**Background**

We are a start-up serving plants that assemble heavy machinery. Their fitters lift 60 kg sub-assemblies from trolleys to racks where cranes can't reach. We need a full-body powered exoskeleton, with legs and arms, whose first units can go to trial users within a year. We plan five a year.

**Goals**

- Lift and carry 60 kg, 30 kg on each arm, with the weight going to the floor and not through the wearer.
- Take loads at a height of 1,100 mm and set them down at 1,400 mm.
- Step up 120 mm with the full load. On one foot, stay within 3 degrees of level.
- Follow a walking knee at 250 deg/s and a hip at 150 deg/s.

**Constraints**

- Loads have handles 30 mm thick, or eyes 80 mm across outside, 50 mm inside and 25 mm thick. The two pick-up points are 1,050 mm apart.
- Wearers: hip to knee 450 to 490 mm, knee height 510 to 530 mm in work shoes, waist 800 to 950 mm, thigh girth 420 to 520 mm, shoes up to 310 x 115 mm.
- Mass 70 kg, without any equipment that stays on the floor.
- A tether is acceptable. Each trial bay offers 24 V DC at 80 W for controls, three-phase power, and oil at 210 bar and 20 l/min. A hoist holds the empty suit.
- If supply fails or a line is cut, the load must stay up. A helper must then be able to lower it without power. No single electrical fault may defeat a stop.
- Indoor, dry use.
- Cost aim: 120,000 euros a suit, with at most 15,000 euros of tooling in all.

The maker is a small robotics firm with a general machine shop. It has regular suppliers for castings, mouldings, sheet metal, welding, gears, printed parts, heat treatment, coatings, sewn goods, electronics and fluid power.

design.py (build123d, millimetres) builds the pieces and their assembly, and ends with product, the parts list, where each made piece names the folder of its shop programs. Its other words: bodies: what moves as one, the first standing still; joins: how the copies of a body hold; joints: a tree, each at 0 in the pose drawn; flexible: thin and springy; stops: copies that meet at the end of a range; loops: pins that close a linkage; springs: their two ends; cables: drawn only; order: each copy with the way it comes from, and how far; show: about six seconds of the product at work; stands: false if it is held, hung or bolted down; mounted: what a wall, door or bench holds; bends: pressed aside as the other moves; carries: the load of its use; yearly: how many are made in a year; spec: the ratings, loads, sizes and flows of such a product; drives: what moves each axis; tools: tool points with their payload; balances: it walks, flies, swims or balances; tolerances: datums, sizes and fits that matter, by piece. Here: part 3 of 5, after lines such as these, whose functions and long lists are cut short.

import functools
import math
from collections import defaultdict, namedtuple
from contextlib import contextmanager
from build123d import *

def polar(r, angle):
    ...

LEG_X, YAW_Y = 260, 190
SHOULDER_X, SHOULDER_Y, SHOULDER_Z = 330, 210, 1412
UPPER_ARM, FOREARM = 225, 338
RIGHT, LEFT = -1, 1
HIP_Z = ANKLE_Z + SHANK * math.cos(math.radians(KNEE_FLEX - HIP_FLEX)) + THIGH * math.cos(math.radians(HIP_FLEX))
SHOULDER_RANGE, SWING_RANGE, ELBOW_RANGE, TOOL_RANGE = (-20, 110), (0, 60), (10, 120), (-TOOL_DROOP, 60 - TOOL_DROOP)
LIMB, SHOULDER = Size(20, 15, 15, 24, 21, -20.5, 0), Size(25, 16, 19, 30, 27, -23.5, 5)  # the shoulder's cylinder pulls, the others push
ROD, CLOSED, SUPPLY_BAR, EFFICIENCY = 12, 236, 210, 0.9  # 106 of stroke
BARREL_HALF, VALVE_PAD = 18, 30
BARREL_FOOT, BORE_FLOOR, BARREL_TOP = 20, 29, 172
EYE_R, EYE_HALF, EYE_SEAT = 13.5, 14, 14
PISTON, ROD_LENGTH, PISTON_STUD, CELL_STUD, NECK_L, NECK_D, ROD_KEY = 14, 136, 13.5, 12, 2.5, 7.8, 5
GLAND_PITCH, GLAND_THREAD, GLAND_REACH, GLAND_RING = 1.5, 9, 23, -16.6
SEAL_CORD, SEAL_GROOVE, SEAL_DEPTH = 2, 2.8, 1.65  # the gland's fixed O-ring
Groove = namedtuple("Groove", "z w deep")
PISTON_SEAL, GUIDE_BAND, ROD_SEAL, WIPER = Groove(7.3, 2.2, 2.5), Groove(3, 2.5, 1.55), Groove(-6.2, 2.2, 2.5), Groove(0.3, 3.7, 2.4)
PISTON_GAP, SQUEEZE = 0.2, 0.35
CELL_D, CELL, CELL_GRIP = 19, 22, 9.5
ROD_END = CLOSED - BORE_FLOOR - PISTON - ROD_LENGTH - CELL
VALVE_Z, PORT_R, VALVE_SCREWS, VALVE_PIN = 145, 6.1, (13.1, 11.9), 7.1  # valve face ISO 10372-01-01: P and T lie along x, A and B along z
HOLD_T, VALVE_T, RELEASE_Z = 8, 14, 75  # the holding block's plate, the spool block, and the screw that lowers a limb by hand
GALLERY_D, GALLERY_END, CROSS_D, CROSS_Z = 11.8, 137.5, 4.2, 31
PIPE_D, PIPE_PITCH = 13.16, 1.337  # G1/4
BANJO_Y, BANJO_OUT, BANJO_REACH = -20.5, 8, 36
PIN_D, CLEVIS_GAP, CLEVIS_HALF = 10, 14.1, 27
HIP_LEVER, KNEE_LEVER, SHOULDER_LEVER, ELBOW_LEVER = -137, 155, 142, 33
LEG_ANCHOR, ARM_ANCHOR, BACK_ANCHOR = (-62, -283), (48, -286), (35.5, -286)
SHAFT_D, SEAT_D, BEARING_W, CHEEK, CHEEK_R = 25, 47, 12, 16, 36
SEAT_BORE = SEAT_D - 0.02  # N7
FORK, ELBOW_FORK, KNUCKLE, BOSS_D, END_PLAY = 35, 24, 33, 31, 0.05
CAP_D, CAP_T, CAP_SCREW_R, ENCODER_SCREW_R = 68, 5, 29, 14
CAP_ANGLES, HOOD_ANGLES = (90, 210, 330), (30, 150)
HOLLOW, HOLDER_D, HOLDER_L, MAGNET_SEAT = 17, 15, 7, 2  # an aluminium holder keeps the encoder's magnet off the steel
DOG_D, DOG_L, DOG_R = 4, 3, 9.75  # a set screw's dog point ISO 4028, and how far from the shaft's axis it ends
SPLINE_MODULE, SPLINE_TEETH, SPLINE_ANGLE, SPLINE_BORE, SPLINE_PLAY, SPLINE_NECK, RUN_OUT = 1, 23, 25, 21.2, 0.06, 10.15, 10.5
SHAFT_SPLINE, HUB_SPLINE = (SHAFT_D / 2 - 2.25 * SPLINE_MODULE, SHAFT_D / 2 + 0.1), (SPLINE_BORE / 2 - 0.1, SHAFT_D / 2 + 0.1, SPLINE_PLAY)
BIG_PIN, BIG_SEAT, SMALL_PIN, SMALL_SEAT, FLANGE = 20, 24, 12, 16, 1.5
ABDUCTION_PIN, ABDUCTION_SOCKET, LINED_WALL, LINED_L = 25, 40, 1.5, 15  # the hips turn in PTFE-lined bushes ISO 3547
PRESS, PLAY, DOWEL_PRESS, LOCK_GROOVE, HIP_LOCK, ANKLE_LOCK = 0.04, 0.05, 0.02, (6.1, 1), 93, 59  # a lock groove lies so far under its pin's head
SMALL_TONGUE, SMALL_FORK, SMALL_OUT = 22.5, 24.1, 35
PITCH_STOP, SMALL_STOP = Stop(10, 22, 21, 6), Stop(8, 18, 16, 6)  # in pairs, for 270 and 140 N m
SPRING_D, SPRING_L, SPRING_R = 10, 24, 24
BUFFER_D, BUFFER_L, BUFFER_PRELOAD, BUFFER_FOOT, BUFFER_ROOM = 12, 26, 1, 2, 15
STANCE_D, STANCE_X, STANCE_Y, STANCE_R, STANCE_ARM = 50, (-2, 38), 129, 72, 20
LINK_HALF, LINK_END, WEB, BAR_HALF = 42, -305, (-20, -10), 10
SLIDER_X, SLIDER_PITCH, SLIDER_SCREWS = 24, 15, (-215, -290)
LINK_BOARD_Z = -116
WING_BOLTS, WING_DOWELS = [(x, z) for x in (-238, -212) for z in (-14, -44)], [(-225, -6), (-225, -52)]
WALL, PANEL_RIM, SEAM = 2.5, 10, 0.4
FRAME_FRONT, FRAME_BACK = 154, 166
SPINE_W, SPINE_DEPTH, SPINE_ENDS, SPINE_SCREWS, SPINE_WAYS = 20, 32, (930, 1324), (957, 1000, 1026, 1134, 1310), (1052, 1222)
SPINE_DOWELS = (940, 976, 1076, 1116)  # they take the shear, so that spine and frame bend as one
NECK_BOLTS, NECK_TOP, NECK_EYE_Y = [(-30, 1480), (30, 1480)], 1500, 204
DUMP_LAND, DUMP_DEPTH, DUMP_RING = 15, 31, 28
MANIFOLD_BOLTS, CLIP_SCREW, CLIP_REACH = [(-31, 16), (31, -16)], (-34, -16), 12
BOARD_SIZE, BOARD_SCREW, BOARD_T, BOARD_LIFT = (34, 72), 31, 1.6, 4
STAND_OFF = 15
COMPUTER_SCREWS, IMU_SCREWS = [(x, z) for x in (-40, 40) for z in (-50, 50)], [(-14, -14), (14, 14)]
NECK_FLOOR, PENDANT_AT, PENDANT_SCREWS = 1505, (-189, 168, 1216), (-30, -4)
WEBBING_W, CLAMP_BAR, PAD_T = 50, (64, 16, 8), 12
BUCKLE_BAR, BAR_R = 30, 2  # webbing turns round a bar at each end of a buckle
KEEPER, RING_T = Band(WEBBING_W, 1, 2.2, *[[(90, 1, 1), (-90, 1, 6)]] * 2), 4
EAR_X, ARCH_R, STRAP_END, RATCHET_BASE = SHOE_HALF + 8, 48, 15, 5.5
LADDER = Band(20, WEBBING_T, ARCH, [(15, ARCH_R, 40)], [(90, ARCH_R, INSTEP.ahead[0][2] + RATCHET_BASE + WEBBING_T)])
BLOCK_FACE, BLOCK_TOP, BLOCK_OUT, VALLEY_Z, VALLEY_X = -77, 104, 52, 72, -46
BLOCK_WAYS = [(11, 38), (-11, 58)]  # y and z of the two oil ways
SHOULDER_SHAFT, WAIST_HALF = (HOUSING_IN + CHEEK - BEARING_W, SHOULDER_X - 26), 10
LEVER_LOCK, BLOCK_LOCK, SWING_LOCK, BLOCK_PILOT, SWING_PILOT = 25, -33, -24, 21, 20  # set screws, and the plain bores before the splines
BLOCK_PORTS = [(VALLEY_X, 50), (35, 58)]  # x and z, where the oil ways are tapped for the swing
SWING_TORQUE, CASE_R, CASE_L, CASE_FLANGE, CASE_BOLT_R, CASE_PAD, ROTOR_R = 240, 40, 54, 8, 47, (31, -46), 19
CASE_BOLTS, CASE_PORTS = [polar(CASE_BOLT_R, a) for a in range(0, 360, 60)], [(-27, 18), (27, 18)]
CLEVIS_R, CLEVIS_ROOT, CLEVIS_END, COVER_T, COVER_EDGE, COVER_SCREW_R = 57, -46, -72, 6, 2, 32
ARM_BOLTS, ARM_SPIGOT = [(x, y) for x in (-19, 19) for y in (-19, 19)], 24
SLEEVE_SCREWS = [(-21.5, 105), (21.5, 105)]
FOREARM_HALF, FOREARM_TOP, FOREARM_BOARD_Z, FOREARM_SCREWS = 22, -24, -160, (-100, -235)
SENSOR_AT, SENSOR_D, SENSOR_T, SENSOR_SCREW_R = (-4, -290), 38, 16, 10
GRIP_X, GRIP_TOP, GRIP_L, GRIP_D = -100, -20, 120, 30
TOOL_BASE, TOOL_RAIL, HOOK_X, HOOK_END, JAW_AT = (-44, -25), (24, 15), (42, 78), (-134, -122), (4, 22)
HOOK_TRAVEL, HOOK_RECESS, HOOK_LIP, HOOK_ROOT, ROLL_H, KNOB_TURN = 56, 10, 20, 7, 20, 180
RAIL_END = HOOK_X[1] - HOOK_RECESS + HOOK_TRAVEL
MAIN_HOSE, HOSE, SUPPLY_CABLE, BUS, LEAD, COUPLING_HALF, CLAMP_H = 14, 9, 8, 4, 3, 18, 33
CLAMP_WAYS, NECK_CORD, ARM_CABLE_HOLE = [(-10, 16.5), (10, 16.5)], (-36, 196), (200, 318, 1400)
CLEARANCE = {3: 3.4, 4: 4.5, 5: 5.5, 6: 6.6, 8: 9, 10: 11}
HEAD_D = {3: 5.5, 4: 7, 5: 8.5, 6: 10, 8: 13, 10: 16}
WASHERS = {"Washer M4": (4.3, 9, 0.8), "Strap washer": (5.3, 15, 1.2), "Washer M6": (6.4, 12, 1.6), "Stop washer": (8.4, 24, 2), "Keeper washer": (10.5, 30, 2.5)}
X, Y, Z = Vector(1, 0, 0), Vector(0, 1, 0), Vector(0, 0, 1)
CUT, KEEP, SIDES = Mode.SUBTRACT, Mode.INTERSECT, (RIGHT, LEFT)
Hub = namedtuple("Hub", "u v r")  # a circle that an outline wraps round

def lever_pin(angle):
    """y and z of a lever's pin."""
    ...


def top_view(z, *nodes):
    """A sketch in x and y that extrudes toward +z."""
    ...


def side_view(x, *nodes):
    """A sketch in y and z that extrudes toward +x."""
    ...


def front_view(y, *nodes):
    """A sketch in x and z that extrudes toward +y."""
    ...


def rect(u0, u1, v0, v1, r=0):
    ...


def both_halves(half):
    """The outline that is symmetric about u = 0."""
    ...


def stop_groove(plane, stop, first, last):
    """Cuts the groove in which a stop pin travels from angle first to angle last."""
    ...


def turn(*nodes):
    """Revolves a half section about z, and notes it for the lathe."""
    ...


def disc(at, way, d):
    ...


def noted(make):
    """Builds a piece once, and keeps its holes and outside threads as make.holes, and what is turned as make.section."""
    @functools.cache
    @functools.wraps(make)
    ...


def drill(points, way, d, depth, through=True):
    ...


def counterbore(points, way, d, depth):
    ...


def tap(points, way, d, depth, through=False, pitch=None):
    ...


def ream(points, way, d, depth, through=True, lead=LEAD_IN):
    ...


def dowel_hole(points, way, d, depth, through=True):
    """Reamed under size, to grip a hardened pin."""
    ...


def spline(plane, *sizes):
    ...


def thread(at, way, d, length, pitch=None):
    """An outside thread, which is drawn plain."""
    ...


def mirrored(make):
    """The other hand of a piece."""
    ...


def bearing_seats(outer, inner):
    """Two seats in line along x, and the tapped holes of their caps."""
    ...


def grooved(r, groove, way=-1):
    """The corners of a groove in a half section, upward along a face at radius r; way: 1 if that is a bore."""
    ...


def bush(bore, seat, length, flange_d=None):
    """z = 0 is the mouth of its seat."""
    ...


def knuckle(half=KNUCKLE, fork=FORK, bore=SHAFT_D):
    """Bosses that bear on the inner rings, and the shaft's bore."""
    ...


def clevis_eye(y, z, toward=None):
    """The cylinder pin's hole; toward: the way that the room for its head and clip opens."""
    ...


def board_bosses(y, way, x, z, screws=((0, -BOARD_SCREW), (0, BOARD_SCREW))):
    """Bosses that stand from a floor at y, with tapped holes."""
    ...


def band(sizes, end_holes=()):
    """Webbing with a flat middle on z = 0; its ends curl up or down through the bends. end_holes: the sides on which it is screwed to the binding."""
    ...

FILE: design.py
# ================================================================ arms, drawn with x outward
@noted
def make_shoulder_block():
    """The origin is where shoulder and swing axes cross. Two oil ways lead from its top to its outer side, with a branch to the rear for the swing."""
    plate = BLOCK_FACE + 17
    with BuildPart() as part:
        extrude(front_view(0, (plate, -42), Hub(0, 0, 42), (42, 12, 12), (BLOCK_OUT, 26, 8), (BLOCK_OUT, 76, 4), (28, 80, 12), (14, BLOCK_TOP, 14), (-32, BLOCK_TOP, 4), (-32, VALLEY_Z), (plate, VALLEY_Z)), KNUCKLE, both=True)
        extrude(side_view(BLOCK_FACE, *both_halves([(50, -42, 17), (50, 18, 60), (22, BLOCK_TOP, 12)])), plate - BLOCK_FACE)
        for s in SIDES:
            extrude(disc((0, s * KNUCKLE, 0), Y * s, BOSS_D), FORK - END_PLAY - KNUCKLE)
            extrude(side_view(BLOCK_FACE, *rect(s * 32 - 13, s * 32 + 13, -35, 14, 9)), 12, mode=CUT)
        extrude(side_view(BLOCK_FACE, *both_halves([(44, 20, 7), (17, BLOCK_TOP - 6, 7)])), 12, mode=CUT)
        extrude(top_view(BLOCK_TOP, *rect(-27, 9, -27, 27, 7)), 67 - BLOCK_TOP, mode=CUT)
        for inner, outer, z, r in ((-46, 10, -27.5, 8.5), (-34, 38, 23.5, 6.5)):  # under the clevis
            extrude(front_view(0, Hub(inner, z, r), Hub(outer, z, r)), KNUCKLE, both=True, mode=CUT)
        extrude(front_view(-KNUCKLE, *rect(-28, 28, 20, 48, 7)), KNUCKLE, mode=CUT)
        face = FORK - END_PLAY
        counterbore([(44, 0, 0)], -X, SHAFT_D + 1, 44 + SHOULDER_X - SHOULDER_SHAFT[1] - 1)
        drill([(0, face, 0)], -Y, SPLINE_BORE, 2 * face)
        ream([(0, face, 0)], -Y, SHAFT_D, SWING_PILOT, through=False)
        drill([(BLOCK_FACE, 0, 0)], X, SPLINE_BORE, SHOULDER_SHAFT[1] - SHOULDER_X - BLOCK_FACE + 2)
        ream([(BLOCK_FACE, 0, 0)], X, SHAFT_D, BLOCK_PILOT, through=False)
        tap([(BLOCK_LOCK, -KNUCKLE, 0)], Y, 6, KNUCKLE - 9, through=True)
        tap([(42, SWING_LOCK, 0)], -X, 6, 33, through=True)
        extrude(spline(Plane.YZ.offset(BLOCK_FACE), *HUB_SPLINE), SHOULDER_SHAFT[1] - SHOULDER_X - BLOCK_FACE + 2, dir=X, mode=CUT)
        extrude(spline(Plane.ZX, *HUB_SPLINE), FORK, both=True, mode=CUT)
        for (x, z), (y, _) in zip(BLOCK_PORTS, BLOCK_WAYS):
            drill([(x, KNUCKLE, z)], -Y, 5, KNUCKLE - y, through=False)
            tap([(x, KNUCKLE, z)], -Y, 10, 8.5, pitch=1)
        for y, z in BLOCK_WAYS:
            drill([(BLOCK_OUT, y, z)], -X, 9, BLOCK_OUT - VALLEY_X + 2, through=False)
            tap([(BLOCK_OUT, y, z)], -X, 10, 9, pitch=1)
            drill([(VALLEY_X, y, VALLEY_Z)], -Z, 6, VALLEY_Z - z, through=False)
            tap([(VALLEY_X, y, VALLEY_Z)], -Z, 10, 8.5, pitch=1)
    return part.part


@noted
def make_shoulder_block_right():
    return mirrored(make_shoulder_block)


def clevis_face(y):
    return front_view(y, Hub(0, 0, CLEVIS_R), (-54, CLEVIS_END, 4), (54, CLEVIS_END, 4))


@noted
def make_shoulder_clevis():
    out = FORK + CHEEK
    with BuildPart() as part:
        extrude(clevis_face(0), out, both=True)
        extrude(side_view(0, *rect(-FORK, FORK, CLEVIS_ROOT, 80, 7)), 70, both=True, mode=CUT)
        for s in SIDES:
            extrude(front_view(0, *rect(s * 38 - 12, s * 38 + 12, CLEVIS_END + 4, CLEVIS_ROOT - 4, 7)), out, both=True, mode=CUT)
        with BuildSketch(Plane.XZ.offset(out)):  # under the cover
            SlotArc(Edge.make_circle(45, start_angle=-50, end_angle=230), 14)
        extrude(amount=4 - CHEEK, mode=CUT)
        ream([(0, -out, 0)], Y, SEAT_BORE, 2 * out)
        tap([(u, -out, v) for u, v in (polar(COVER_SCREW_R, a) for a in range(0, 360, 90))], Y, 4, 10)
        tap([(u, out, v) for u, v in CASE_BOLTS], -Y, 6, 10)
        counterbore([(u, out, v) for u, v in (polar(41, a) for a in (-30, 30, 90, 150, 210))], -Y, 22, CHEEK - 4)
        ream([(0, 0, CLEVIS_END)], Z, ARM_SPIGOT, CLEVIS_ROOT - CLEVIS_END)
        drill([(x, y, CLEVIS_END) for x, y in ARM_BOLTS], Z, CLEARANCE[6], CLEVIS_ROOT - CLEVIS_END)
        counterbore([(x, y, CLEVIS_ROOT) for x, y in ARM_BOLTS], -Z, 11, 7)
    return part.part


@noted
def make_shoulder_cover():
    """The front bearing's cap, as large as the clevis; y = 0 lies on the cheek."""
    reach = CHEEK - BEARING_W
    with BuildPart() as part:
        extrude(clevis_face(0), -COVER_T)
        fillet(part.faces().sort_by(Axis.Y)[0].edges(), COVER_EDGE)
        extrude(disc((0, 0, 0), Y, SEAT_D - PLAY), reach)
        extrude(disc((0, reach, 0), -Y, 40), 2, mode=CUT)
        revolve(top_view(0, *rect(38, 52, -3.5, 0)), Axis.Y, mode=CUT)
        revolve(top_view(0, *rect(21.3, 24.8, -COVER_T, 1 - COVER_T)), Axis.Y, mode=CUT)
        places = [(u, -COVER_T, v) for u, v in (polar(COVER_SCREW_R, a) for a in range(0, 360, 90))]
        drill(places, Y, CLEARANCE[4], COVER_T)
        counterbore(places, Y, 8, 3)
    return part.part


@noted
def make_upper_arm():
    """The origin is on the elbow axis."""
    y, z = lever_pin(ELBOW_LEVER)
    top, out = UPPER_ARM + CLEVIS_END, ELBOW_FORK + CHEEK
    with BuildPart() as part:
        extrude(side_view(0, Hub(0, 0, CHEEK_R), Hub(y, z, 14), (CHEEK_R, 8, 30), (28, 44, 40), (28, top), (-28, top), (-28, 44, 40)), out, both=True)
        extrude(front_view(0, *both_halves([(out + 1, -80), (out + 1, 56), (28, 66, 11), (28, top + 1)])), 60, both=True, mode=KEEP)
        extrude(front_view(0, *both_halves([(CLEVIS_GAP, -80), (CLEVIS_GAP, -28, 2), (ELBOW_FORK, -28, 6.5), (ELBOW_FORK, 46, 6.5)])), 60, both=True, mode=CUT)
        extrude(side_view(0, *rect(-15, 15, 66, 134, 7)), 50, both=True, mode=CUT)
        extrude(front_view(0, *rect(-12, 12, 74, 126, 7)), 40, mode=CUT)
        extrude(disc((0, 0, top), Z, ARM_SPIGOT - PLAY), 6)
        drill([(0, 0, top + 6)], -Z, 18, 27)
        bearing_seats(out, -out)
        clevis_eye(y, z, (10, -30))
        tap([(u, v, top) for u, v in ARM_BOLTS], -Z, 6, 14)
        for s in SIDES:
            tap([(s * 28, *at) for at in SLEEVE_SCREWS], X * -s, 4, 10)
    return part.part


@noted
def make_upper_arm_sleeve():
    """One of two halves. Rows of z, half width, front and rear; a slot along the seam shows the arm."""
    rows = [(66, 35, -35, 35), (100, 39, -42, 42), (UPPER_ARM + CLEVIS_END - 6, 42, -47, 47), (UPPER_ARM + CLEVIS_END - 0.5, 38, -43, 43)]
    face = lambda z, half, front, rear, inset: top_view(z, *rect(inset - half, half - inset, front + inset, rear - inset, 12 - inset))
    with BuildPart() as part:
        loft([face(*row, 0) for row in rows], ruled=True)
        loft([face(z + dz, *rest, WALL) for (z, *rest), dz in zip(rows, (-0.5, 0, -1, 0.5))], ruled=True, mode=CUT)
        extrude(front_view(0, (13, 60), (7, 84, 10), (7, 132, 5), (SEAM / 2, 132), (SEAM / 2, 160), (-60, 160), (-60, 60)), 60, both=True, mode=CUT)
        for at in SLEEVE_SCREWS:
            extrude(disc((28, *at), X, 14), 10)
        counterbore([(50, *at) for at in SLEEVE_SCREWS], -X, 8.5, 18)
        drill([(32, *at) for at in SLEEVE_SCREWS], -X, CLEARANCE[4], 4)
    return part.part


@noted
def make_forearm():
    """The origin is on the elbow axis; the wrist is FOREARM further down."""
    y, z = ARM_ANCHOR
    with BuildPart() as part:
        extrude(side_view(0, (16.5, 17, 16), (FOREARM_TOP, 17, 17), (FOREARM_TOP, -300, 60), Hub(0, -FOREARM, 22), (20, z - 20, 9), Hub(y, z, 14), (12, z + 22, 11), (12, -70, 80), (16.5, -24, 60)), CLEVIS_HALF, both=True)
        extrude(front_view(0, *both_halves([(FOREARM_HALF, 30), (FOREARM_HALF, -16, 1), (13, -22, 7), (13, -74, 11), (FOREARM_HALF, -86, 8), (FOREARM_HALF, -250, 20), (CLEVIS_HALF + 1, -266), (CLEVIS_HALF + 1, -308), (SMALL_TONGUE, -308), (SMALL_TONGUE, -370)])), 80, both=True, mode=KEEP)
        extrude(front_view(22.5, *rect(-CLEVIS_GAP, CLEVIS_GAP, -330, -240)), 60, mode=CUT)
        extrude(front_view(FOREARM_TOP, *rect(-18, 18, FOREARM_BOARD_Z - 44, FOREARM_BOARD_Z + 44, 5)), 24, mode=CUT)
        extrude(side_view(0, *rect(-18, -3, FOREARM_BOARD_Z - 30, FOREARM_BOARD_Z + 30, 7)), 30, both=True, mode=CUT)
        extrude(front_view(-1, *rect(-12, 12, FOREARM_BOARD_Z - 24, FOREARM_BOARD_Z + 24, 7)), 20, mode=CUT)
        extrude(front_view(-2.5, *rect(-CLEVIS_GAP, CLEVIS_GAP, -310, -268, 8.5)), 34, mode=CUT)
        board_bosses(0, -Y, 0, FOREARM_BOARD_Z)
        for s in SIDES:
            extrude(side_view(s * 9, *rect(FOREARM_TOP + 5, 7, -262, FOREARM_BOARD_Z - 50, 7)), s * 25, mode=CUT)
        knuckle(FOREARM_HALF, ELBOW_FORK)
        clevis_eye(y, z)
        ream([(SMALL_TONGUE, 0, -FOREARM)], -X, SMALL_SEAT, 2 * SMALL_TONGUE)
        tap([(0, FOREARM_TOP, 0)], Y, 6, 14, through=True)
        tap([(0, FOREARM_TOP, at) for at in FOREARM_SCREWS], Y, 4, 10)
        for s in SIDES:
            stop_groove(Plane((s * SMALL_TONGUE, 0, -FOREARM), Y * s, X * s), SMALL_STOP, *sorted(90 - s * angle for angle in TOOL_RANGE))
        drill([(CLEVIS_HALF, SENSOR_AT[0] + k * SENSOR_SCREW_R, SENSOR_AT[1]) for k in SIDES], -X, CLEARANCE[5], 2 * CLEVIS_HALF)
    return part.part


@noted
def make_forearm_cover():
    """Rows of z, half width, top and the skirt's edge; a groove runs along its top."""
    rows = [(-78, 30, -30, 14), (-110, 34, -32, 28), (-190, 36, -33, 32), (-246, 35, -32, 26), (-260, 33, -30, 16)]
    face = lambda z, half, top, skirt: top_view(z, *both_halves([(half, skirt), (half, top + 8, 8), (half - 8, top, 6)]))
    with BuildPart() as part:
        loft([face(*row) for row in rows], ruled=True)
        loft([face(z + dz, half - WALL, max(top + WALL + 2, FOREARM_TOP - 4) if 0 < k < 4 else top + WALL, skirt + 1) for k, ((z, half, top, skirt), dz) in enumerate(zip(rows, (0.5, 0, 0, 0, -0.5)))], ruled=True, mode=CUT)
        extrude(front_view(-30.5, *rect(-5, 5, -270, -112)), -6, mode=CUT)
        for z in FOREARM_SCREWS:
            extrude(disc((0, FOREARM_TOP, z), -Y, 14), 5)
        counterbore([(0, -40, z) for z in FOREARM_SCREWS], Y, 8.5, 40 + FOREARM_TOP - 4)
        drill([(0, FOREARM_TOP - 4, z) for z in FOREARM_SCREWS], Y, CLEARANCE[4], 4)
    return part.part


@noted
def make_tool_body():
    """The origin is on the wrist axis. The hook slides on the rail at its side, up to a washer on its end."""
    low, high = TOOL_BASE
    with BuildPart() as part:
        extrude(side_view(0, Hub(0, 0, 23), (-21, low, 3), (21, low, 3)), SMALL_OUT, both=True)
        extrude(front_view(0, *rect(-SMALL_FORK, SMALL_FORK, high, 40)), 30, both=True, mode=CUT)
        extrude(side_view(SMALL_OUT, *rect(-TOOL_RAIL[0] / 2, TOOL_RAIL[0] / 2, low, low + TOOL_RAIL[1], 4.5)), RAIL_END - SMALL_OUT)
        ream([(-SMALL_OUT, 0, 0)], X, SMALL_PIN, 2 * SMALL_OUT)
        dowel_hole([(-SMALL_OUT, 0, SMALL_STOP.r)], X, SMALL_STOP.d, 2 * SMALL_OUT)
        tap([(RAIL_END, 0, low + TOOL_RAIL[1] / 2)], -X, 8, 17)
        tap([(0, 0, low)], Z, 12, high - low, through=True)
    return part.part

@noted
def make_load_hook():
    low, (inner, outer), (tip, back) = TOOL_BASE[0], HOOK_X, HOOK_END
    with BuildPart() as part:
        # A bar that is laid across the hook lies in a saddle, behind a lip
        extrude(side_view(-14, (-26, low + 23, 6), (-26, low - 12, 14), (0, low - 42, 11), (0, back, HOOK_ROOT), (-HOOK_LIP, back, 3), (-HOOK_LIP, tip, 6), (41, tip, 3), (41, tip + 28, 20), (22, low + 23, 6)), outer + 14)
        extrude(front_view(0, (inner, 0), (inner, low - 10, 3), (outer - 14, low - 18, 7), (outer - 14, back, HOOK_ROOT), (-20, back), (-20, 0)), 60, both=True, mode=CUT)
        extrude(top_view(tip - 1, (outer - 14, -30), (-20, -30), (-20, 50), (JAW_AT[0] + 1, 50), (JAW_AT[0] + 1, 41), (JAW_AT[0] - 17, 41, 17), (JAW_AT[0] - 17, 3, 17), (outer - 14, 3, 6.5)), back + HOOK_ROOT - tip + 2, mode=CUT)
        extrude(side_view(outer, (-5, low - 22, 5), (9, low - 40, 11), (9, back + 8, 5), (31, back + 8, 5), (21, low - 22, 5)), -20, mode=CUT)
        extrude(side_view(outer, Hub(0, low + TOOL_RAIL[1] / 2, 13.5)), -HOOK_RECESS, mode=CUT)  # takes the stop washer
        extrude(side_view(inner, *rect(-TOOL_RAIL[0] / 2 - 0.1, TOOL_RAIL[0] / 2 + 0.1, low - 0.1, low + TOOL_RAIL[1] + 0.1, 4.5)), outer - inner, mode=CUT)
        tap([(inner + 14, -26, low + TOOL_RAIL[1] / 2)], Y, 8, 14, through=True)
        drill([(*JAW_AT, tip)], Z, CLEARANCE[8], back - tip)
    return part.part


@noted
def make_load_hook_right():
    return mirrored(make_load_hook)


@noted
def make_jaw_roll():
    with BuildPart() as part:
        turn((0, 0), (20, 0), (22, 2), (22, ROLL_H - 2), (20, ROLL_H), (0, ROLL_H))
        tap([(0, 0, 0)], Z, 8, ROLL_H, through=True)
    return part.part


@noted
def make_ball_stud():
    """The rounded nose that enters a load's socket or eye, and the fixed jaw for a handle."""
    with BuildPart() as part:
        turn((0, -17), (5, -17), (6, -16), (6, -3), (4.6, -3), (4.6, 0), (20, 0), (22, 2), (22, 42, 15), (0, 42))
        thread((0, 0, -17), Z, 12, 14)
        drill([(0, s * 8, 42) for s in SIDES], -Z, 4, 6, through=False)  # for a pin spanner
    return part.part


@noted
def make_grip_bracket():
    """x = 0 lies on the force sensor."""
    reach, foot = GRIP_X + CLEVIS_HALF + SENSOR_T, GRIP_TOP + GRIP_L
    with BuildPart() as part:
        extrude(top_view(0, (0, GRIP_TOP - 10, 6), (reach - 18, GRIP_TOP - 10), (reach - 18, GRIP_TOP), (-10, GRIP_TOP, 6.5), (-10, foot, 6.5), (reach - 18, foot), (reach - 18, foot + 10), (0, foot + 10, 6)), 15, both=True)
        extrude(front_view(0, (1, -15), (1, 15), Hub(reach, 0, 15)), 130, both=True, mode=KEEP)
        drill([(0, SENSOR_AT[0], z) for z in (-SENSOR_SCREW_R, SENSOR_SCREW_R)], -X, CLEARANCE[4], 10)
        drill([(reach, GRIP_TOP - 10, 0)], Y, CLEARANCE[6], 10)
        drill([(reach, foot + 10, 0)], -Y, CLEARANCE[6], 10)
    return part.part


@noted
def make_grip():
    """z = 0 is its lower end; the head holds the enabling button."""
    r = GRIP_D / 2
    with BuildPart() as part:
        turn((0, 0), (r - 1, 0), (r, 1), (r, GRIP_L - 48), (r + 4, GRIP_L - 40), (r + 4, GRIP_L - 6), (r - 2, GRIP_L), (0, GRIP_L))
        tap([(0, 0, 0)], Z, 6, 14)
        tap([(0, 0, GRIP_L)], -Z, 6, 10)
        counterbore([(0, r + 4, GRIP_L - 25)], -Y, 17, 3)
        tap([(0, r + 1, GRIP_L - 25)], -Y, 12, 2 * r + 5, pitch=0.75, through=True)
    return part.part


# ================================================================ bought parts
def turned(*nodes):
    with BuildPart() as part:
        turn(*nodes)
    return part.part


def socket(z, d, depth):
    extrude(top_view(z, *[polar(d * 0.577, a) for a in range(0, 360, 60)]), -depth, mode=CUT)


@functools.cache
def make_cap_screw(d, length):
    r, head = d / 2, HEAD_D[d] / 2
    with BuildPart() as part:
        turn((0, -length), (r - 0.4, -length), (r, 0.4 - length), (r, 0), (head, 0), (head, d * 0.9), (head - d * 0.1, d), (0, d))
        socket(d, {3: 2.5, 8: 6, 10: 8}.get(d, d - 1), d * 0.55)
    return part.part


@functools.cache
def make_button_screw(d, length):
    r, head, high = d / 2, {4: 3.8, 5: 4.75, 6: 5.25, 8: 7}[d], d * 0.55
    with BuildPart() as part:
        turn((0, -length), (r - 0.4, -length), (r, 0.4 - length), (r, 0), (head, 0), (head, high * 0.15), (head * 0.88, high * 0.42), (head * 0.45, high), (0, high))
        socket(high, d * 0.62, high * 0.6)
    return part.part


@functools.cache
def make_set_screw(length):
    with BuildPart() as part:
        turn((0, -length), (2, -length), (3, 1 - length), (3, 0), (0, 0))
        socket(0, 3, 3)
    return part.part


@functools.cache
def make_dog_screw(length):
    with BuildPart() as part:
        turn((0, -length), (DOG_D / 2 - 0.02, -length), (DOG_D / 2 - 0.02, DOG_L - length), (3, DOG_L + 1 - length), (3, 0), (0, 0))
        socket(0, 3, 3)
    return part.part


@functools.cache
def make_washer(bore, outside, t):
    return turned(*rect(bore / 2, outside / 2, 0, t))


@functools.cache
def make_insert():
    return turned(*rect(2.5, 3, -7, 0))


@noted
def make_stand_off():
    with BuildPart() as part:
        extrude(top_view(0, *[polar(3.17, a) for a in range(0, 360, 60)]), STAND_OFF)
        extrude(disc((0, 0, 0), -Z, 3), 8)
        thread((0, 0, 0), -Z, 3, 8)
        tap([(0, 0, STAND_OFF)], -Z, 3, 8)
    return part.part


@functools.cache
def make_lined_bush(bore):
    return bush(bore, bore + 2 * LINED_WALL, LINED_L, bore + 10)


@functools.cache
def make_piston_seal(bore):
    z, w, deep = PISTON_SEAL
    return turned(*rect(bore / 2 - deep - SQUEEZE, bore / 2, z + 0.1, z + w - 0.1, 2 * SQUEEZE))


@functools.cache
def make_guide_band(bore):
    z, w, deep = GUIDE_BAND
    with BuildPart() as part:
        turn(*rect(bore / 2 - deep, bore / 2, z + 0.1, z + w - 0.1))
        extrude(top_view(z, *rect(0, bore, -1, 1)), w, mode=CUT)
    return part.part


@functools.cache
def make_rod_ring(groove):
    return turned(*rect((ROD - PLAY) / 2, ROD / 2 + groove.deep + SQUEEZE, groove.z + 0.1, groove.z + groove.w - 0.1, 0.7))


@functools.cache
def make_dowel(d, length):
    return turned((0, 0), (d / 2 - 0.4, 0), (d / 2, 0.4), (d / 2, length - 0.4), (d / 2 - 0.4, length), (0, length))


@functools.cache
def make_e_clip(groove, outside, t):
    """It opens toward -x."""
    with BuildPart() as part:
        turn(*rect(groove / 2, outside / 2, 0, t))
        extrude(top_view(0, (0, groove * 0.42), (-groove * 0.4, groove * 0.42), (-outside, groove * 0.8), (-outside, -groove * 0.8), (-groove * 0.4, -groove * 0.42), (0, -groove * 0.42)), t, mode=CUT)
    return part.part


@functools.cache
def make_inner_ring():
    return turned(*rect(SHAFT_D / 2, 16, 0, BEARING_W))


@functools.cache
def make_outer_ring():
    return turned((16.05, 0.3), (19.5, 0.3), (19.5, 0), (SEAT_D / 2, 0), (SEAT_D / 2, BEARING_W), (19.5, BEARING_W), (19.5, BEARING_W - 0.3), (16.05, BEARING_W - 0.3))


@functools.cache
def make_o_ring(bore, cord=SEAL_CORD):
    with BuildPart() as part:
        Torus((bore + cord) / 2, cord / 2)
    return part.part


@functools.cache
def make_magnet():
    """Magnetised across its diameter; it turns 1.5 from the encoder's nose."""
    return turned(*rect(0, 3, 0, 3))


@noted
def make_gallery_plug():
    """A taper plug, set with sealant; its taper is left out"""
    with BuildPart() as part:
        turn(*rect(0, PIPE_D / 2, -8, 2))
        socket(2, 7, 5)
        thread((0, 0, 0), -Z, PIPE_D, 8, PIPE_PITCH)
    return part.part


@noted
def make_port_plug():
    """Its seal lies in the underside of its head."""
    with BuildPart() as part:
        turn((0, -4), (2.5, -4), (2.5, 0), (4, 0), (4, 3), (0, 3))
        socket(3, 2.5, 2.5)
        thread((0, 0, 0), -Z, 5, 4)
    return part.part


@noted
def make_cable_clip():
    """The origin is under its screw; the cable runs along y."""
    with BuildPart() as part:
        extrude(front_view(0, Hub(CLIP_REACH, 6, 6)), 6, both=True)
        extrude(top_view(0, (-6, -6, 5), (CLIP_REACH, -6), (CLIP_REACH, 6), (-6, 6, 5)), 1.8)
        drill([(CLIP_REACH, -6, 6)], Y, SUPPLY_CABLE, 12)
        drill([(0, 0, 0)], Z, CLEARANCE[4], 1.8)
    return part.part


@noted
def make_stance_spring():
    """It is bonded to a tapped plate at z = 0, and touches the yoke when the leg is upright."""
    with BuildPart() as part:
        turn((0, 0), (STANCE_D / 2, 0), (STANCE_D / 2, STANCE_X[1] - STANCE_X[0] + 0.2, 2), (0, STANCE_X[1] - STANCE_X[0] + 0.2))
        tap([(0, 0, 0)], Z, 8, 11)
    return part.part


@functools.cache
def make_buffer():
    return turned((0, 0), (BUFFER_D / 2, 0), (BUFFER_D / 2, BUFFER_L, 2), (0, BUFFER_L))


@noted
def make_encoder():
    with BuildPart() as part:
        turn((0, -6.5), (6.5, -6.5), (6.5, 0), (18, 0), (18, 16, 2), (0, 16))
        drill([(s * ENCODER_SCREW_R, 0, 16) for s in SIDES], -Z, CLEARANCE[3], 16)
        counterbore([(s * ENCODER_SCREW_R, 0, 16) for s in SIDES], -Z, 6, 10)
    return part.part


@noted
def make_holding_block():
    """In the barrel's frame: a plate under the servo valve, and the body with its cartridges. Supply pressure opens a seated check valve in each work port;
    each port has a relief, and the screw joins the two, so that a limb can be lowered by hand."""
    with BuildPart() as part:
        extrude(front_view(-VALVE_PAD, *rect(-17, 17, VALVE_Z - 19, VALVE_Z + 18)), -HOLD_T)
        extrude(front_view(-VALVE_PAD - 2, *rect(-22, 22, VALVE_Z - 78, VALVE_Z - 18.5, 4)), -24)
        extrude(front_view(-VALVE_PAD - 26, *rect(-12, 12, VALVE_Z - 62, VALVE_Z - 24, 2)), -2)
        extrude(disc((0, -VALVE_PAD - 26, RELEASE_Z), -Y, 9), 3)
        extrude(disc((VALVE_PIN, -VALVE_PAD, VALVE_Z + VALVE_PIN), Y, 1.6), 2)
        drill([(i * VALVE_SCREWS[0], -VALVE_PAD, VALVE_Z + k * VALVE_SCREWS[1]) for i in SIDES for k in SIDES], -Y, CLEARANCE[4], HOLD_T)
    return part.part


@noted
def make_servo_valve():
    """In the barrel's frame: the spool block and its torque motor."""
    face = -VALVE_PAD - HOLD_T
    with BuildPart() as part:
        extrude(front_view(face, *rect(-19, 19, VALVE_Z - 18, VALVE_Z + 18, 3)), -VALVE_T)
        extrude(front_view(face - VALVE_T, Hub(0, VALVE_Z + 6, 8), (-8, VALVE_Z - 18), (8, VALVE_Z - 18)), -12)
        drill([(i * VALVE_SCREWS[0], face, VALVE_Z + k * VALVE_SCREWS[1]) for i in SIDES for k in SIDES], -Y, CLEARANCE[4], VALVE_T)
    return part.part


@noted
def make_actuator_case():
    """y = 0 lies on the clevis, and the spigot caps the rear bearing. The valve's face is underneath; ports and encoder are behind."""
    y, z = CASE_PAD
    with BuildPart() as part:
        extrude(disc((0, 0, 0), Y, 2 * CASE_R), CASE_L)
        extrude(disc((0, 0, 0), Y, 2 * CASE_BOLT_R + 12), CASE_FLANGE)
        extrude(top_view(z, *rect(-18, 18, y - 18, y + 18)), 14)
        extrude(disc((0, 0, 0), -Y, SEAT_D - PLAY), CHEEK - BEARING_W)
        counterbore([(0, BEARING_W - CHEEK, 0)], Y, 40, CHEEK - BEARING_W)
        counterbore([(0, 0, 0)], Y, 2 * ROTOR_R + PLAY, CASE_L - 8.8)
        drill([(0, CASE_L, 0)], -Y, 14, 9)
        drill([(u, 0, v) for u, v in CASE_BOLTS], Y, CLEARANCE[6], CASE_FLANGE)
        drill([(s * VALVE_PIN, y - s * VALVE_PIN, z) for s in SIDES] + [(s * VALVE_PIN, y + s * VALVE_PIN, z) for s in SIDES], Z, 2.5, 2.5, through=False)
        tap([(i * VALVE_SCREWS[1], y + k * VALVE_SCREWS[0], z) for i in SIDES for k in SIDES], Z, 4, 9.5)
        tap([(u, CASE_L, v) for u, v in CASE_PORTS], -Y, 10, 8.5, pitch=1)
        tap([(s * ENCODER_SCREW_R, CASE_L, 0) for s in SIDES], -Y, 3, 7)
    return part.part


@noted
def make_actuator_rotor():
    """Its vanes and seals are left out"""
    with BuildPart() as part:
        extrude(disc((0, CASE_FLANGE, 0), Y, 2 * ROTOR_R), CASE_L - CASE_FLANGE - 9)
        drill([(0, 0, 0)], Y, SPLINE_BORE, CASE_L)
        extrude(spline(Plane.ZX, *HUB_SPLINE), CASE_L, both=True, mode=CUT)
    return part.part


def banjo(ways, eye=7.5):
    """A banjo with its bolt: the stud points to -z, the hose ferrules along y."""
    with BuildPart() as part:
        turn((0, -7), (5, -7), (5, 0), (eye, 0), (eye, 13), (0, 13))
        extrude(top_view(13, *[polar(7.5, a) for a in range(0, 360, 60)]), 3)
        for s in ways:
            extrude(disc((0, 0, BANJO_OUT), Y * s, 7), 16)
            extrude(disc((0, s * 16, BANJO_OUT), Y * s, 11), BANJO_REACH - 16)
        thread((0, 0, 0), -Z, 10, 7, 1)
    return part.part


@noted
def make_double_banjo():
    return banjo(SIDES)


@noted
def make_single_banjo():
    return banjo([1])


@noted
def make_swivel_banjo():
    """Its eye turns on the stud between two seals, so that the swing doesn't twist its hose. Eye and stud are one piece here"""
    return banjo([1], 9)


def fitting(d, pitch, stud, flats, body_d, length):
    """A stud, a hexagon and a round body above z = 0."""
    extrude(disc((0, 0, 0), -Z, d), stud)
    extrude(top_view(0, *[polar(flats * 0.577, a) for a in range(0, 360, 60)]), 8)
    turn((0, 8), (body_d * 0.35, 8), (body_d * 0.35, 12), (body_d / 2, 14), (body_d / 2, length, min(body_d / 2.5, 25)), (0, length))
    thread((0, 0, 0), -Z, d, stud, pitch)


@noted
def make_hose_fitting():
    with BuildPart() as part:
        fitting(10, 1, 7, 14, 12, 56)
        extrude(top_view(20, *[polar(8, a) for a in range(0, 360, 60)]), 12)
    return part.part


@noted
def make_inlet_filter():
    with BuildPart() as part:
        fitting(16, 1.5, 10, 22, 28, 64)
    return part.part


@noted
def make_return_coupling():
    with BuildPart() as part:
        fitting(16, 1.5, 10, 22, 22, 40)
    return part.part


@functools.cache
def make_hose_coupling():
    """Both halves inside their round guard; the ferrule at each end is drawn as hose"""
    return turned((0, -COUPLING_HALF), (22, -COUPLING_HALF, 12), (22, COUPLING_HALF, 12), (0, COUPLING_HALF))


@noted
def make_accumulator():
    with BuildPart() as part:
        fitting(16, 1.5, 10, 24, 64, 105)
    return part.part


@noted
def make_dump_valve():
    land = (DUMP_LAND - PLAY) / 2
    with BuildPart() as part:
        fitting(18, 1.5, 10, 22, 30, 58)
        turn((0, -DUMP_DEPTH), (land, -DUMP_DEPTH), *grooved(land, Groove(-DUMP_RING - 1.05, 2.1, 1.2)), (land, 3 - DUMP_RING), (6.5, 3 - DUMP_RING), (6.5, 0), (0, 0))
    return part.part


@noted
def make_load_cell():
    with BuildPart() as part:
        turn((0, 0), (CELL_D / 2 - 2, 0), (CELL_D / 2, 2), (CELL_D / 2, CELL - 2), (CELL_D / 2 - 2, CELL), (0, CELL))
        tap([(0, 0, 0)], Z, 10, CELL, through=True)
    return part.part


@noted
def make_rod_end():
    """The origin is the middle of its ball, which has a spacer on each side; its shank is cut to length."""
    with BuildPart() as part:
        extrude(side_view(0, Hub(0, 0, 14.5), (-4, -22), (4, -22)), 3.5, both=True)
        extrude(side_view(0, Hub(0, 0, 7.5)), EYE_HALF, both=True)
        extrude(disc((0, 0, -12), -Z, 10), ROD_END + CELL_GRIP - 12)
        extrude(top_view(-ROD_END, *[polar(9.2, a) for a in range(0, 360, 60)]), 5)
        drill([(EYE_HALF, 0, 0)], -X, PIN_D, 2 * EYE_HALF)
        thread((0, 0, -ROD_END), -Z, 10, CELL_GRIP)
    return part.part


@noted
def make_hose_clamp():
    """Its two halves and their plates are drawn as one"""
    with BuildPart() as part:
        extrude(front_view(0, *rect(-18, 18, 0, CLAMP_H, 2)), 15, both=True)
        drill([(x, -15, z) for x, z in CLAMP_WAYS], Y, HOSE, 30)
        drill([(0, 0, CLAMP_H)], -Z, CLEARANCE[6], CLAMP_H)
    return part.part


@noted
def make_lifting_eye():
    with BuildPart() as part:
        turn((0, -20), (6, -20), (6, 0), (15, 0), (15, 4), (8, 11), (0, 11))
        with Locations(Pos(0, 0, 27) * Rot(0, 90, 0)):
            Torus(21, 6)
        thread((0, 0, 0), -Z, 12, 20)
    return part.part


@noted
def make_computer():
    with BuildPart() as part:
        extrude(top_view(0, *rect(-50, 50, -56, 56, 4)), 3)
        extrude(top_view(0, *rect(-50, 50, -43, 43, 4)), 36)
        for k in range(-4, 5):
            extrude(top_view(36, *rect(k * 10 - 1.5, k * 10 + 1.5, -40, 40)), 8)
        drill([(x, y, 3) for x, y in COMPUTER_SCREWS], -Z, CLEARANCE[4], 3)
    return part.part


@noted
def make_inertial_unit():
    with BuildPart() as part:
        extrude(top_view(0, *rect(-19, 19, -19, 19, 3)), 3)
        extrude(top_view(0, *rect(-10, 10, -18, 18, 2)), 14)
        drill([(-x, y, 3) for x, y in IMU_SCREWS], -Z, CLEARANCE[3], 3)
    return part.part


@noted
def make_force_sensor():
    with BuildPart() as part:
        turn(*rect(0, SENSOR_D / 2, 0, SENSOR_T))
        tap([(0, k * SENSOR_SCREW_R, 0) for k in SIDES], Z, 5, 8)
        tap([(k * SENSOR_SCREW_R, 0, SENSOR_T) for k in SIDES], -Z, 4, 8)
    return part.part


@noted
def make_grip_button():
    with BuildPart() as part:
        turn((0, -18), (6, -18), (6, 0), (8, 0), (8, 3), (6, 3), (6, 6, 2), (0, 6))
        thread((0, 0, 0), -Z, 12, 18, 0.75)
    return part.part


@noted
def make_wing_knob():
    with BuildPart() as part:
        turn((0, -16), (3, -16), (4, -15), (4, 0), (8, 0), (8, 12), (0, 12))
        extrude(front_view(0, (-9, 8), (9, 8), (22, 16, 3), (22, 32, 3), (0, 25, 12), (-22, 32, 3), (-22, 16, 3)), 6, both=True)
        thread((0, 0, 0), -Z, 8, 16)
    return part.part


@functools.cache
def make_sole_sensor():
    with BuildPart() as part:
        extrude(top_view(0, *both_halves([(34, -212, 24), (44, -160, 30), (32, -120, 30), (32, 20, 30), (34, 72, 24)])), 1.5)
    return part.part


@noted
def make_ratchet_buckle():
    """The ladder strap runs through it, under the pawl and its lever."""
    with BuildPart() as part:
        extrude(front_view(0, (-14, 0), (14, 0), (14, 11, 2), (-6, 19, 4), (-14, 17, 3)), 13, both=True)
        extrude(top_view(RATCHET_BASE, *rect(-15, 15, -LADDER.width / 2 - 0.2, LADDER.width / 2 + 0.2)), LADDER.t, mode=CUT)
        tap([(0, 0, 0)], Z, 4, RATCHET_BASE, through=True)
    return part.part


@noted
def make_ladder_strap():
    """Two of its teeth are drawn, at the buckle's ends"""
    with BuildPart() as part:
        band(LADDER, [-1])
        for s in SIDES:
            extrude(front_view(0, (s * 14, 0), (s * 14, -1), (s * 17, 0)), LADDER.width / 2 - 2, both=True)
    return part.part


@noted
def make_belt_buckle():
    """Both halves, latched, are drawn as one"""
    half = WEBBING_W / 2 + 0.2
    with BuildPart() as part:
        extrude(top_view(0, *rect(-BUCKLE_BAR - 5, BUCKLE_BAR + 5, -half - 4, half + 4, 4)), 5, both=True)
        for s in SIDES:
            extrude(top_view(0, *rect(s * BUCKLE_BAR - 8, s * BUCKLE_BAR + 8, -half, half)), 5, both=True, mode=CUT)
            extrude(top_view(0, Hub(0, s * (half + 12), 15)), 5, both=True, mode=CUT)
            extrude(disc((s * BUCKLE_BAR, 0, 0), Y, 2 * BAR_R), half + 1, both=True)
    return part.part


def ring(outer, inner):
    """A rounded frame, and the bar across it at y = 0."""
    extrude(top_view(0, *outer), RING_T)
    extrude(top_view(0, *inner), RING_T, mode=CUT)
    extrude(disc((0, 0, RING_T / 2), X, RING_T - 0.1), 30, both=True)


@functools.cache
def make_strap_slide():
    with BuildPart() as part:
        ring(rect(-32, 32, -20, 20, 9), rect(-25.5, 25.5, -13, 13, 2))
    return part.part


@functools.cache
def make_d_ring():
    with BuildPart() as part:
        ring([(-32, -19, 7), (32, -19, 7), (32, 41, 31), (-32, 41, 31)], [(-25.5, -12, 1), (25.5, -12, 1), (25.5, 34.5, 24.5), (-25.5, 34.5, 24.5)])
    return part.part


@noted
def make_pendant():
    """Stop and mode buttons face -y; its foot is on the +x side."""
    with BuildPart() as part:
        extrude(front_view(0, *rect(-62, -20, -48, 48, 5)), 16, both=True)
        extrude(front_view(0, *rect(-20, 0, -40, 6, 2)), 10, both=True)
        for z, d in ((26, 16), (6, 10), (-12, 10), (-30, 10)):
            extrude(disc((-44, -16, z), -Y, d), 4)
        extrude(disc((-34, 0, 48), Z, 13), 34)
        tap([(0, 0, z) for z in PENDANT_SCREWS], -X, 4, 10)
    return part.part


# ================================================================ where each copy stands, and the order in which it comes
PLACES, BODIES = defaultdict(list), defaultdict(list, back=[])
ORDER, JOINS, JOINTS, STOPS, LOOPS, DRIVES, SPRINGS, BUMPS, TOOLS, FLOWS, CABLES = ([] for _ in range(11))
BENCH, TRAVEL = [ORDER], {}  # TRAVEL: how far a joint's rod moves for an angle from the stance
HAND = {RIGHT: "right", LEFT: "left"}
WORLD, TURNED = Location(), Rot(0, 0, 180)


def spot(frame, *point):
    return [round(v, 4) for v in (frame * Pos(*point)).position]


def aim(frame, way):
    return [round(v, 6) for v in (frame * Pos(way)).position - frame.position]


def on(frame, point, way, up=None):
    """A place at a point of a frame, with its z along way, and its y along up."""
    return frame * (Plane(point, up.cross(way), way) if up else Plane(point, z_dir=way)).location


def handed(name, s):
    return name if s == LEFT else name + " right"


def outward(frame, s):
    """The frame turned so that its x points away from the wearer."""
    return frame if s == LEFT else frame * TURNED


def copy(piece, place, body):
    PLACES[piece].append(place)
    BODIES[body].append(f"{piece}-{len(PLACES[piece])}")
    return BODIES[body][-1]


def step(names, frame=None, way=Z, travel=60):
    BENCH[-1].append({"put": names, **({"from": aim(frame, way), "travel": travel} if frame else {})})


def put(piece, place, body, way=Z, travel=60, join=None):
    """One copy, which comes from its own way; join: the copy that holds it, and how."""
    name = copy(piece, place, body)
    step([name], place, way, travel)
    if join:
        JOINS.append([name, *join])
    return name


@contextmanager
def group(name, frame, way, travel):
    """What is put inside is built on the bench, and comes as one."""
    BENCH.append([])
    yield
    steps = BENCH.pop()
    steps[0] = {"put": steps[0]["put"]}
    BENCH[-1].append({"group": name, "steps": steps})
    step(["@" + name], frame, way, travel)


def threaded(piece, place, body):
    """Webbing that is drawn through its slots."""
    name = copy(piece, place, body)
    BENCH[-1].append({"put": [name], "in_place": "threaded"})
    return name


def screws(piece, frame, points, way, body, travel=60):
    """Screws whose heads look toward way."""
    names = [copy(piece, on(frame, point, way), body) for point in points]
    step(names, frame, way, travel)
    return names


def washered(screw, washer, place, body, travel):
    put(washer, place, body, travel=travel)
    put(screw, place * Pos(0, 0, WASHERS[washer][2]), body, travel=travel)


def hinge(name, parent, child, frame, way, span=None, pose=0, stop=None, **words):
    JOINTS.append({"name": name, "type": "hinge", "on": parent, "moves": child, "at": spot(frame, 0, 0, 0), "axis": aim(frame, way), **({"range": [v - pose for v in span]} if span else {}), **words})
    if stop:
        STOPS.extend({"joint": name, "at": v - pose, "between": list(stop)} for v in span)


def flow(frame, inlet, outlet, bore):
    FLOWS.append({"of": "oil", "bar": SUPPLY_BAR, "in": spot(frame, *inlet), "out": spot(frame, *outlet), "bore": bore})


def bushes(piece, frame, way, ends, body, host):
    """Two flanged bushes, pressed in from both ends of a bore."""
    for at, out in zip(ends, (-way, way)):
        put(piece, on(frame, way * at, out), body, travel=90, join=(host, "press"))


def clipped_pin(piece, clip, frame, point, way, half, body, clip_from):
    """A headed pin comes from way; its clip from clip_from."""
    pin = put(piece, on(frame, Vector(point) + way * half, way), body, travel=2 * half + 12)
    put(clip, frame * Plane(Vector(point) - way * (half + 0.125), clip_from, -way).location, body, X, 24, (pin, "snap"))


def stop_pin(stop, frame, end, way, body, host):
    """It stands from its inner end toward way."""
    return put(f"Stop pin {stop.d}x{stop.length}", on(frame, end, way), body, travel=30, join=(host, "press"))


def stop_pair(stop, frame, way, body, host):
    """A pin through each cheek of a small fork, above its axis."""
    return [stop_pin(stop, frame, way * k * (SMALL_TONGUE + 0.5 - stop.deep) + Z * stop.r, way * k, body, host) for k in SIDES][0]


def bearing(frame, x, s, inner_body, outer_body, journal, seat):
    place = on(frame, (x, 0, 0), X * s)
    rings = [copy("Inner ring", place, inner_body), copy("Outer ring", place, outer_body)]
    step(rings, place, Z, 45)
    JOINS.extend([[rings[0], journal, "press"], [rings[1], seat, "press"]])


def newest(piece):
    return f"{piece}-{len(PLACES[piece])}"


def encoder_on(place, body):
    put("Encoder", place, body, travel=30)
    screws("Screw M3x12", place, [(k * ENCODER_SCREW_R, 0, 6) for k in SIDES], Z, body, 30)


def capped(frame, x, s, body, piece="Bearing cap", encoder=False, screw="Screw M4x12"):
    place = on(frame, (x, 0, 0), X * s, Z)
    put(piece, place, body, travel=30)
    screws(screw, place, [(*polar(CAP_SCREW_R, a), CAP_T) for a in CAP_ANGLES], Z, body, 25)
    if encoder:
        encoder_on(place * Pos(0, 0, CAP_T), body)


def shafted(piece, place, body, way, travel):
    """A shaft, and the encoder's magnet in its end."""
    name = put(piece, place, body, way, travel)
    holder = put("Magnet holder", place, body, travel=20, join=(name, "glue"))
    put("Magnet", place * Pos(0, 0, -MAGNET_SEAT), body, travel=20, join=(holder, "glue"))
    return name


def dog_screw(length, frame, at, way, body):
    put(f"Dog screw M6x{length}", on(frame, Vector(at) + way * (DOG_R + length), way), body, travel=40)


def set_screw(length, frame, shaft_r, way, body, at=(0, 0, 0)):
    put(f"Set screw M6x{length}", on(frame, Vector(at) + way * (shaft_r + length), way), body, travel=40)


def main_pivot(shaft_piece, inner, outer, fork, s, inner_body, outer_body, lock):
    """Shaft, bearings, caps and encoder of a driven joint; inner and outer are the frames of knuckle and fork."""
    length, way, at = lock
    journal = shafted(shaft_piece, on(inner, (s * (fork + BEARING_W), 0, 0), X * s, way), inner_body, Z, 2 * (fork + BEARING_W) + 20)
    dog_screw(length, inner, at, way, inner_body)
    for k in SIDES:
        bearing(outer, k * fork, k, inner_body, outer_body, journal, newest("Leg link" if fork == FORK else "Upper arm"))
        capped(outer, k * (fork + CHEEK), k, outer_body, encoder=k == s)


def joint_board(frame, point, way, body, out, screw="Screw M3x8"):
    """The edge with the encoder's socket looks toward out along x. Gives its place, and whether its y is up (1) or down."""
    up = round(Z.cross(way).X) * out
    place = on(frame, point, way, Z * up)
    put("Joint board", place, body, travel=50)
    screws(screw, place, [(0, k * BOARD_SCREW, BOARD_T) for k in SIDES], Z, body, 50)
    return place, up


def valve_stack(face, body):
    put("Holding block", face, body, -Y, 40)
    put("Servo valve", face, body, -Y, 40)
    screws("Screw M4x30", face, [(i * VALVE_SCREWS[0], -VALVE_PAD - HOLD_T - VALVE_T, VALVE_Z + k * VALVE_SCREWS[1]) for i in SIDES for k in SIDES], -Y, body, 40)


def cylinder(joint, base, anchor, base_body, lever, angle, lever_body, force, speed, clip_from, pin_from=X):
    """A cylinder between the anchor, on the -y side of base, and a lever's pin. Gives the frames of valve and rod."""
    pin = (base.inverse() * lever * Pos(0, *lever_pin(angle))).position
    dy, dz = pin.Y - anchor[0], pin.Z - anchor[1]
    length, barrel_body, rod_body = math.hypot(dy, dz), joint + " barrel", joint + " rod"
    foot = base * Pos(0, *anchor) * Rot(math.degrees(math.atan2(-dy, dz)), 0, 0)
    piston, eye = foot * Pos(0, 0, BORE_FLOOR + length - CLOSED), foot * Pos(0, 0, length)
    kind = joint.split()[-1]
    size = SHOULDER if kind == "shoulder" else LIMB
    face = foot * Pos(0, -size.out, 0)
    sized = lambda piece: "Shoulder " + piece.lower().removeprefix("cylinder ") if kind == "shoulder" else piece
    with group(joint + " cylinder", foot, -Y, 120):
        barrel = put(sized("Cylinder barrel"), foot, barrel_body)
        put("Eye bush", on(foot, (EYE_HALF, 0, 0), X), barrel_body, travel=40, join=(barrel, "press"))
        put("Gallery plug", on(foot, (0, size.gallery, BARREL_FOOT), -Z), barrel_body, travel=50)
        put("Port plug", on(face, (0, -VALVE_PAD, CROSS_Z), -Y), barrel_body, travel=20)
        with group(joint + " piston", foot, Z, 160):
            rod = put("Piston" if kind == "hip" else f"{kind.capitalize()} piston", piston, rod_body)
            put(sized("Piston seal"), piston, rod_body, -Z, 24)
            put(sized("Guide band"), piston, rod_body, -Z, 24)
            with group(joint + " stem", piston, Z, 24):
                put("Piston rod", piston * Pos(0, 0, PISTON), rod_body)
                put("Stud seal", piston * Pos(0, 0, PISTON - NECK_L / 2), rod_body, -Z, 20)
        with group(joint + " gland", foot, Z, 150):
            put(sized("Gland"), foot * Pos(0, 0, BARREL_TOP), barrel_body)
            put(sized("Gland seal"), foot * Pos(0, 0, BARREL_TOP + GLAND_RING), barrel_body, -Z, 20)
            for piece in ("Rod seal", "Wiper"):
                put(piece, foot * Pos(0, 0, BARREL_TOP), barrel_body, Z, 20)
        put("Load cell", eye * Pos(0, 0, -ROD_END - CELL), rod_body, travel=20)
        put("Rod end", eye, rod_body, travel=20)
        valve_stack(face, barrel_body)
        for k in SIDES:
            put("Double banjo" if kind in ("hip", "shoulder") else "Single banjo", on(face, (k * BARREL_HALF, BANJO_Y, VALVE_Z), X * k, Z), barrel_body, travel=20)
    clipped_pin("Cylinder pin", "Clip 8", base, (0, *anchor), X, CLEVIS_HALF, base_body, -Y)
    clipped_pin("Cylinder pin", "Clip 8", lever, (0, *lever_pin(angle)), pin_from, CLEVIS_HALF, lever_body, clip_from)
    pivot = next(j for j in JOINTS if j["name"] == joint)
    axis = Axis(pivot["at"], Vector(pivot["axis"]) * (1 if pivot["moves"] == lever_body else -1))
    TRAVEL[joint] = lambda turned_by: round(((eye.position - axis.position).rotate(Axis((0, 0, 0), axis.direction), turned_by) + axis.position - foot.position).length - length, 2)
    JOINTS.remove(pivot)
    hinge(barrel_body, base_body, barrel_body, foot, X)
    JOINTS.append({"name": rod_body, "type": "slide", "on": barrel_body, "moves": rod_body, "at": spot(piston, 0, 0, 0), "axis": aim(foot, Z), "range": sorted(map(TRAVEL[joint], pivot["range"]))})
    JOINTS.append(pivot)
    LOOPS.append({"between": [rod_body, lever_body], "at": spot(eye, 0, 0, 0), "axis": aim(eye, X)})
    flow(face, (0, 1 - VALVE_PAD, VALVE_Z - PORT_R), (0, size.out - 4, CROSS_Z), 3)
    flow(face, (0, 1 - VALVE_PAD, VALVE_Z + PORT_R), (0, size.out - 9.5, VALVE_Z + PORT_R), 1.5)
    for k in SIDES:
        flow(face, (k * 9, BANJO_Y, VALVE_Z), (k * PORT_R, 1 - VALVE_PAD, VALVE_Z), 2.5)
    DRIVES.append({"joint": rod_body, "by": [barrel, rod], "rated": round(EFFICIENCY * force, -1), "peak": force, "speed": speed})
    return face, eye


def leg_link(frame, slider, slider_frame, body, s, turned):
    """A leg link with its slider and board; gives the slider's name and the board's place."""
    base = frame * TURNED if turned else frame
    put("Leg link", base, body)
    board = joint_board(base, (0, WEB[1] + BOARD_LIFT, LINK_BOARD_Z), Y, body, -s if turned else s)
    name = slider(slider_frame)
    screws("Screw M6x30", base, [(k * SLIDER_X, BAR_HALF, z) for k in SIDES for z in SLIDER_SCREWS], Y, body)
    return name, board


def centring_spring(frame, point, body, other):
    place = on(frame, Vector(point) - X * SPRING_L / 2, X)
    name = copy("Centring spring", place, body)
    SPRINGS.append({"copy": name, "from": [body, spot(place, 0, 0, 0)], "to": [other, spot(place, 0, 0, SPRING_L)], "window": True})
    return name


def fit_back():
    frame = put("Back frame", WORLD, "back")
    ORDER[0] = {"put": [frame]}
    for z in SPINE_DOWELS:
        put("Dowel 8x24", on(WORLD, (0, FRAME_FRONT + 0.5, z), Y), "back", join=(frame, "press"))
    put("Spine", WORLD, "back", Y)
    screws("Screw M6x40", WORLD, [(0, FRAME_BACK + SPINE_DEPTH, z) for z in SPINE_SCREWS], Y, "back")
    for s in SIDES:
        for x, z in WING_DOWELS:
            put("Dowel 8x30", on(WORLD, (s * (LEG_X + x), FRAME_FRONT + 0.5, HIP_Z + z), Y), "back", join=(frame, "press"))
    put("Neck block", WORLD, "back", Y)
    screws("Screw M8x25", WORLD, [(x, FRAME_FRONT, z) for x, z in NECK_BOLTS], -Y, "back")
    put("Lifting eye", Pos(0, NECK_EYE_Y, NECK_TOP), "back")
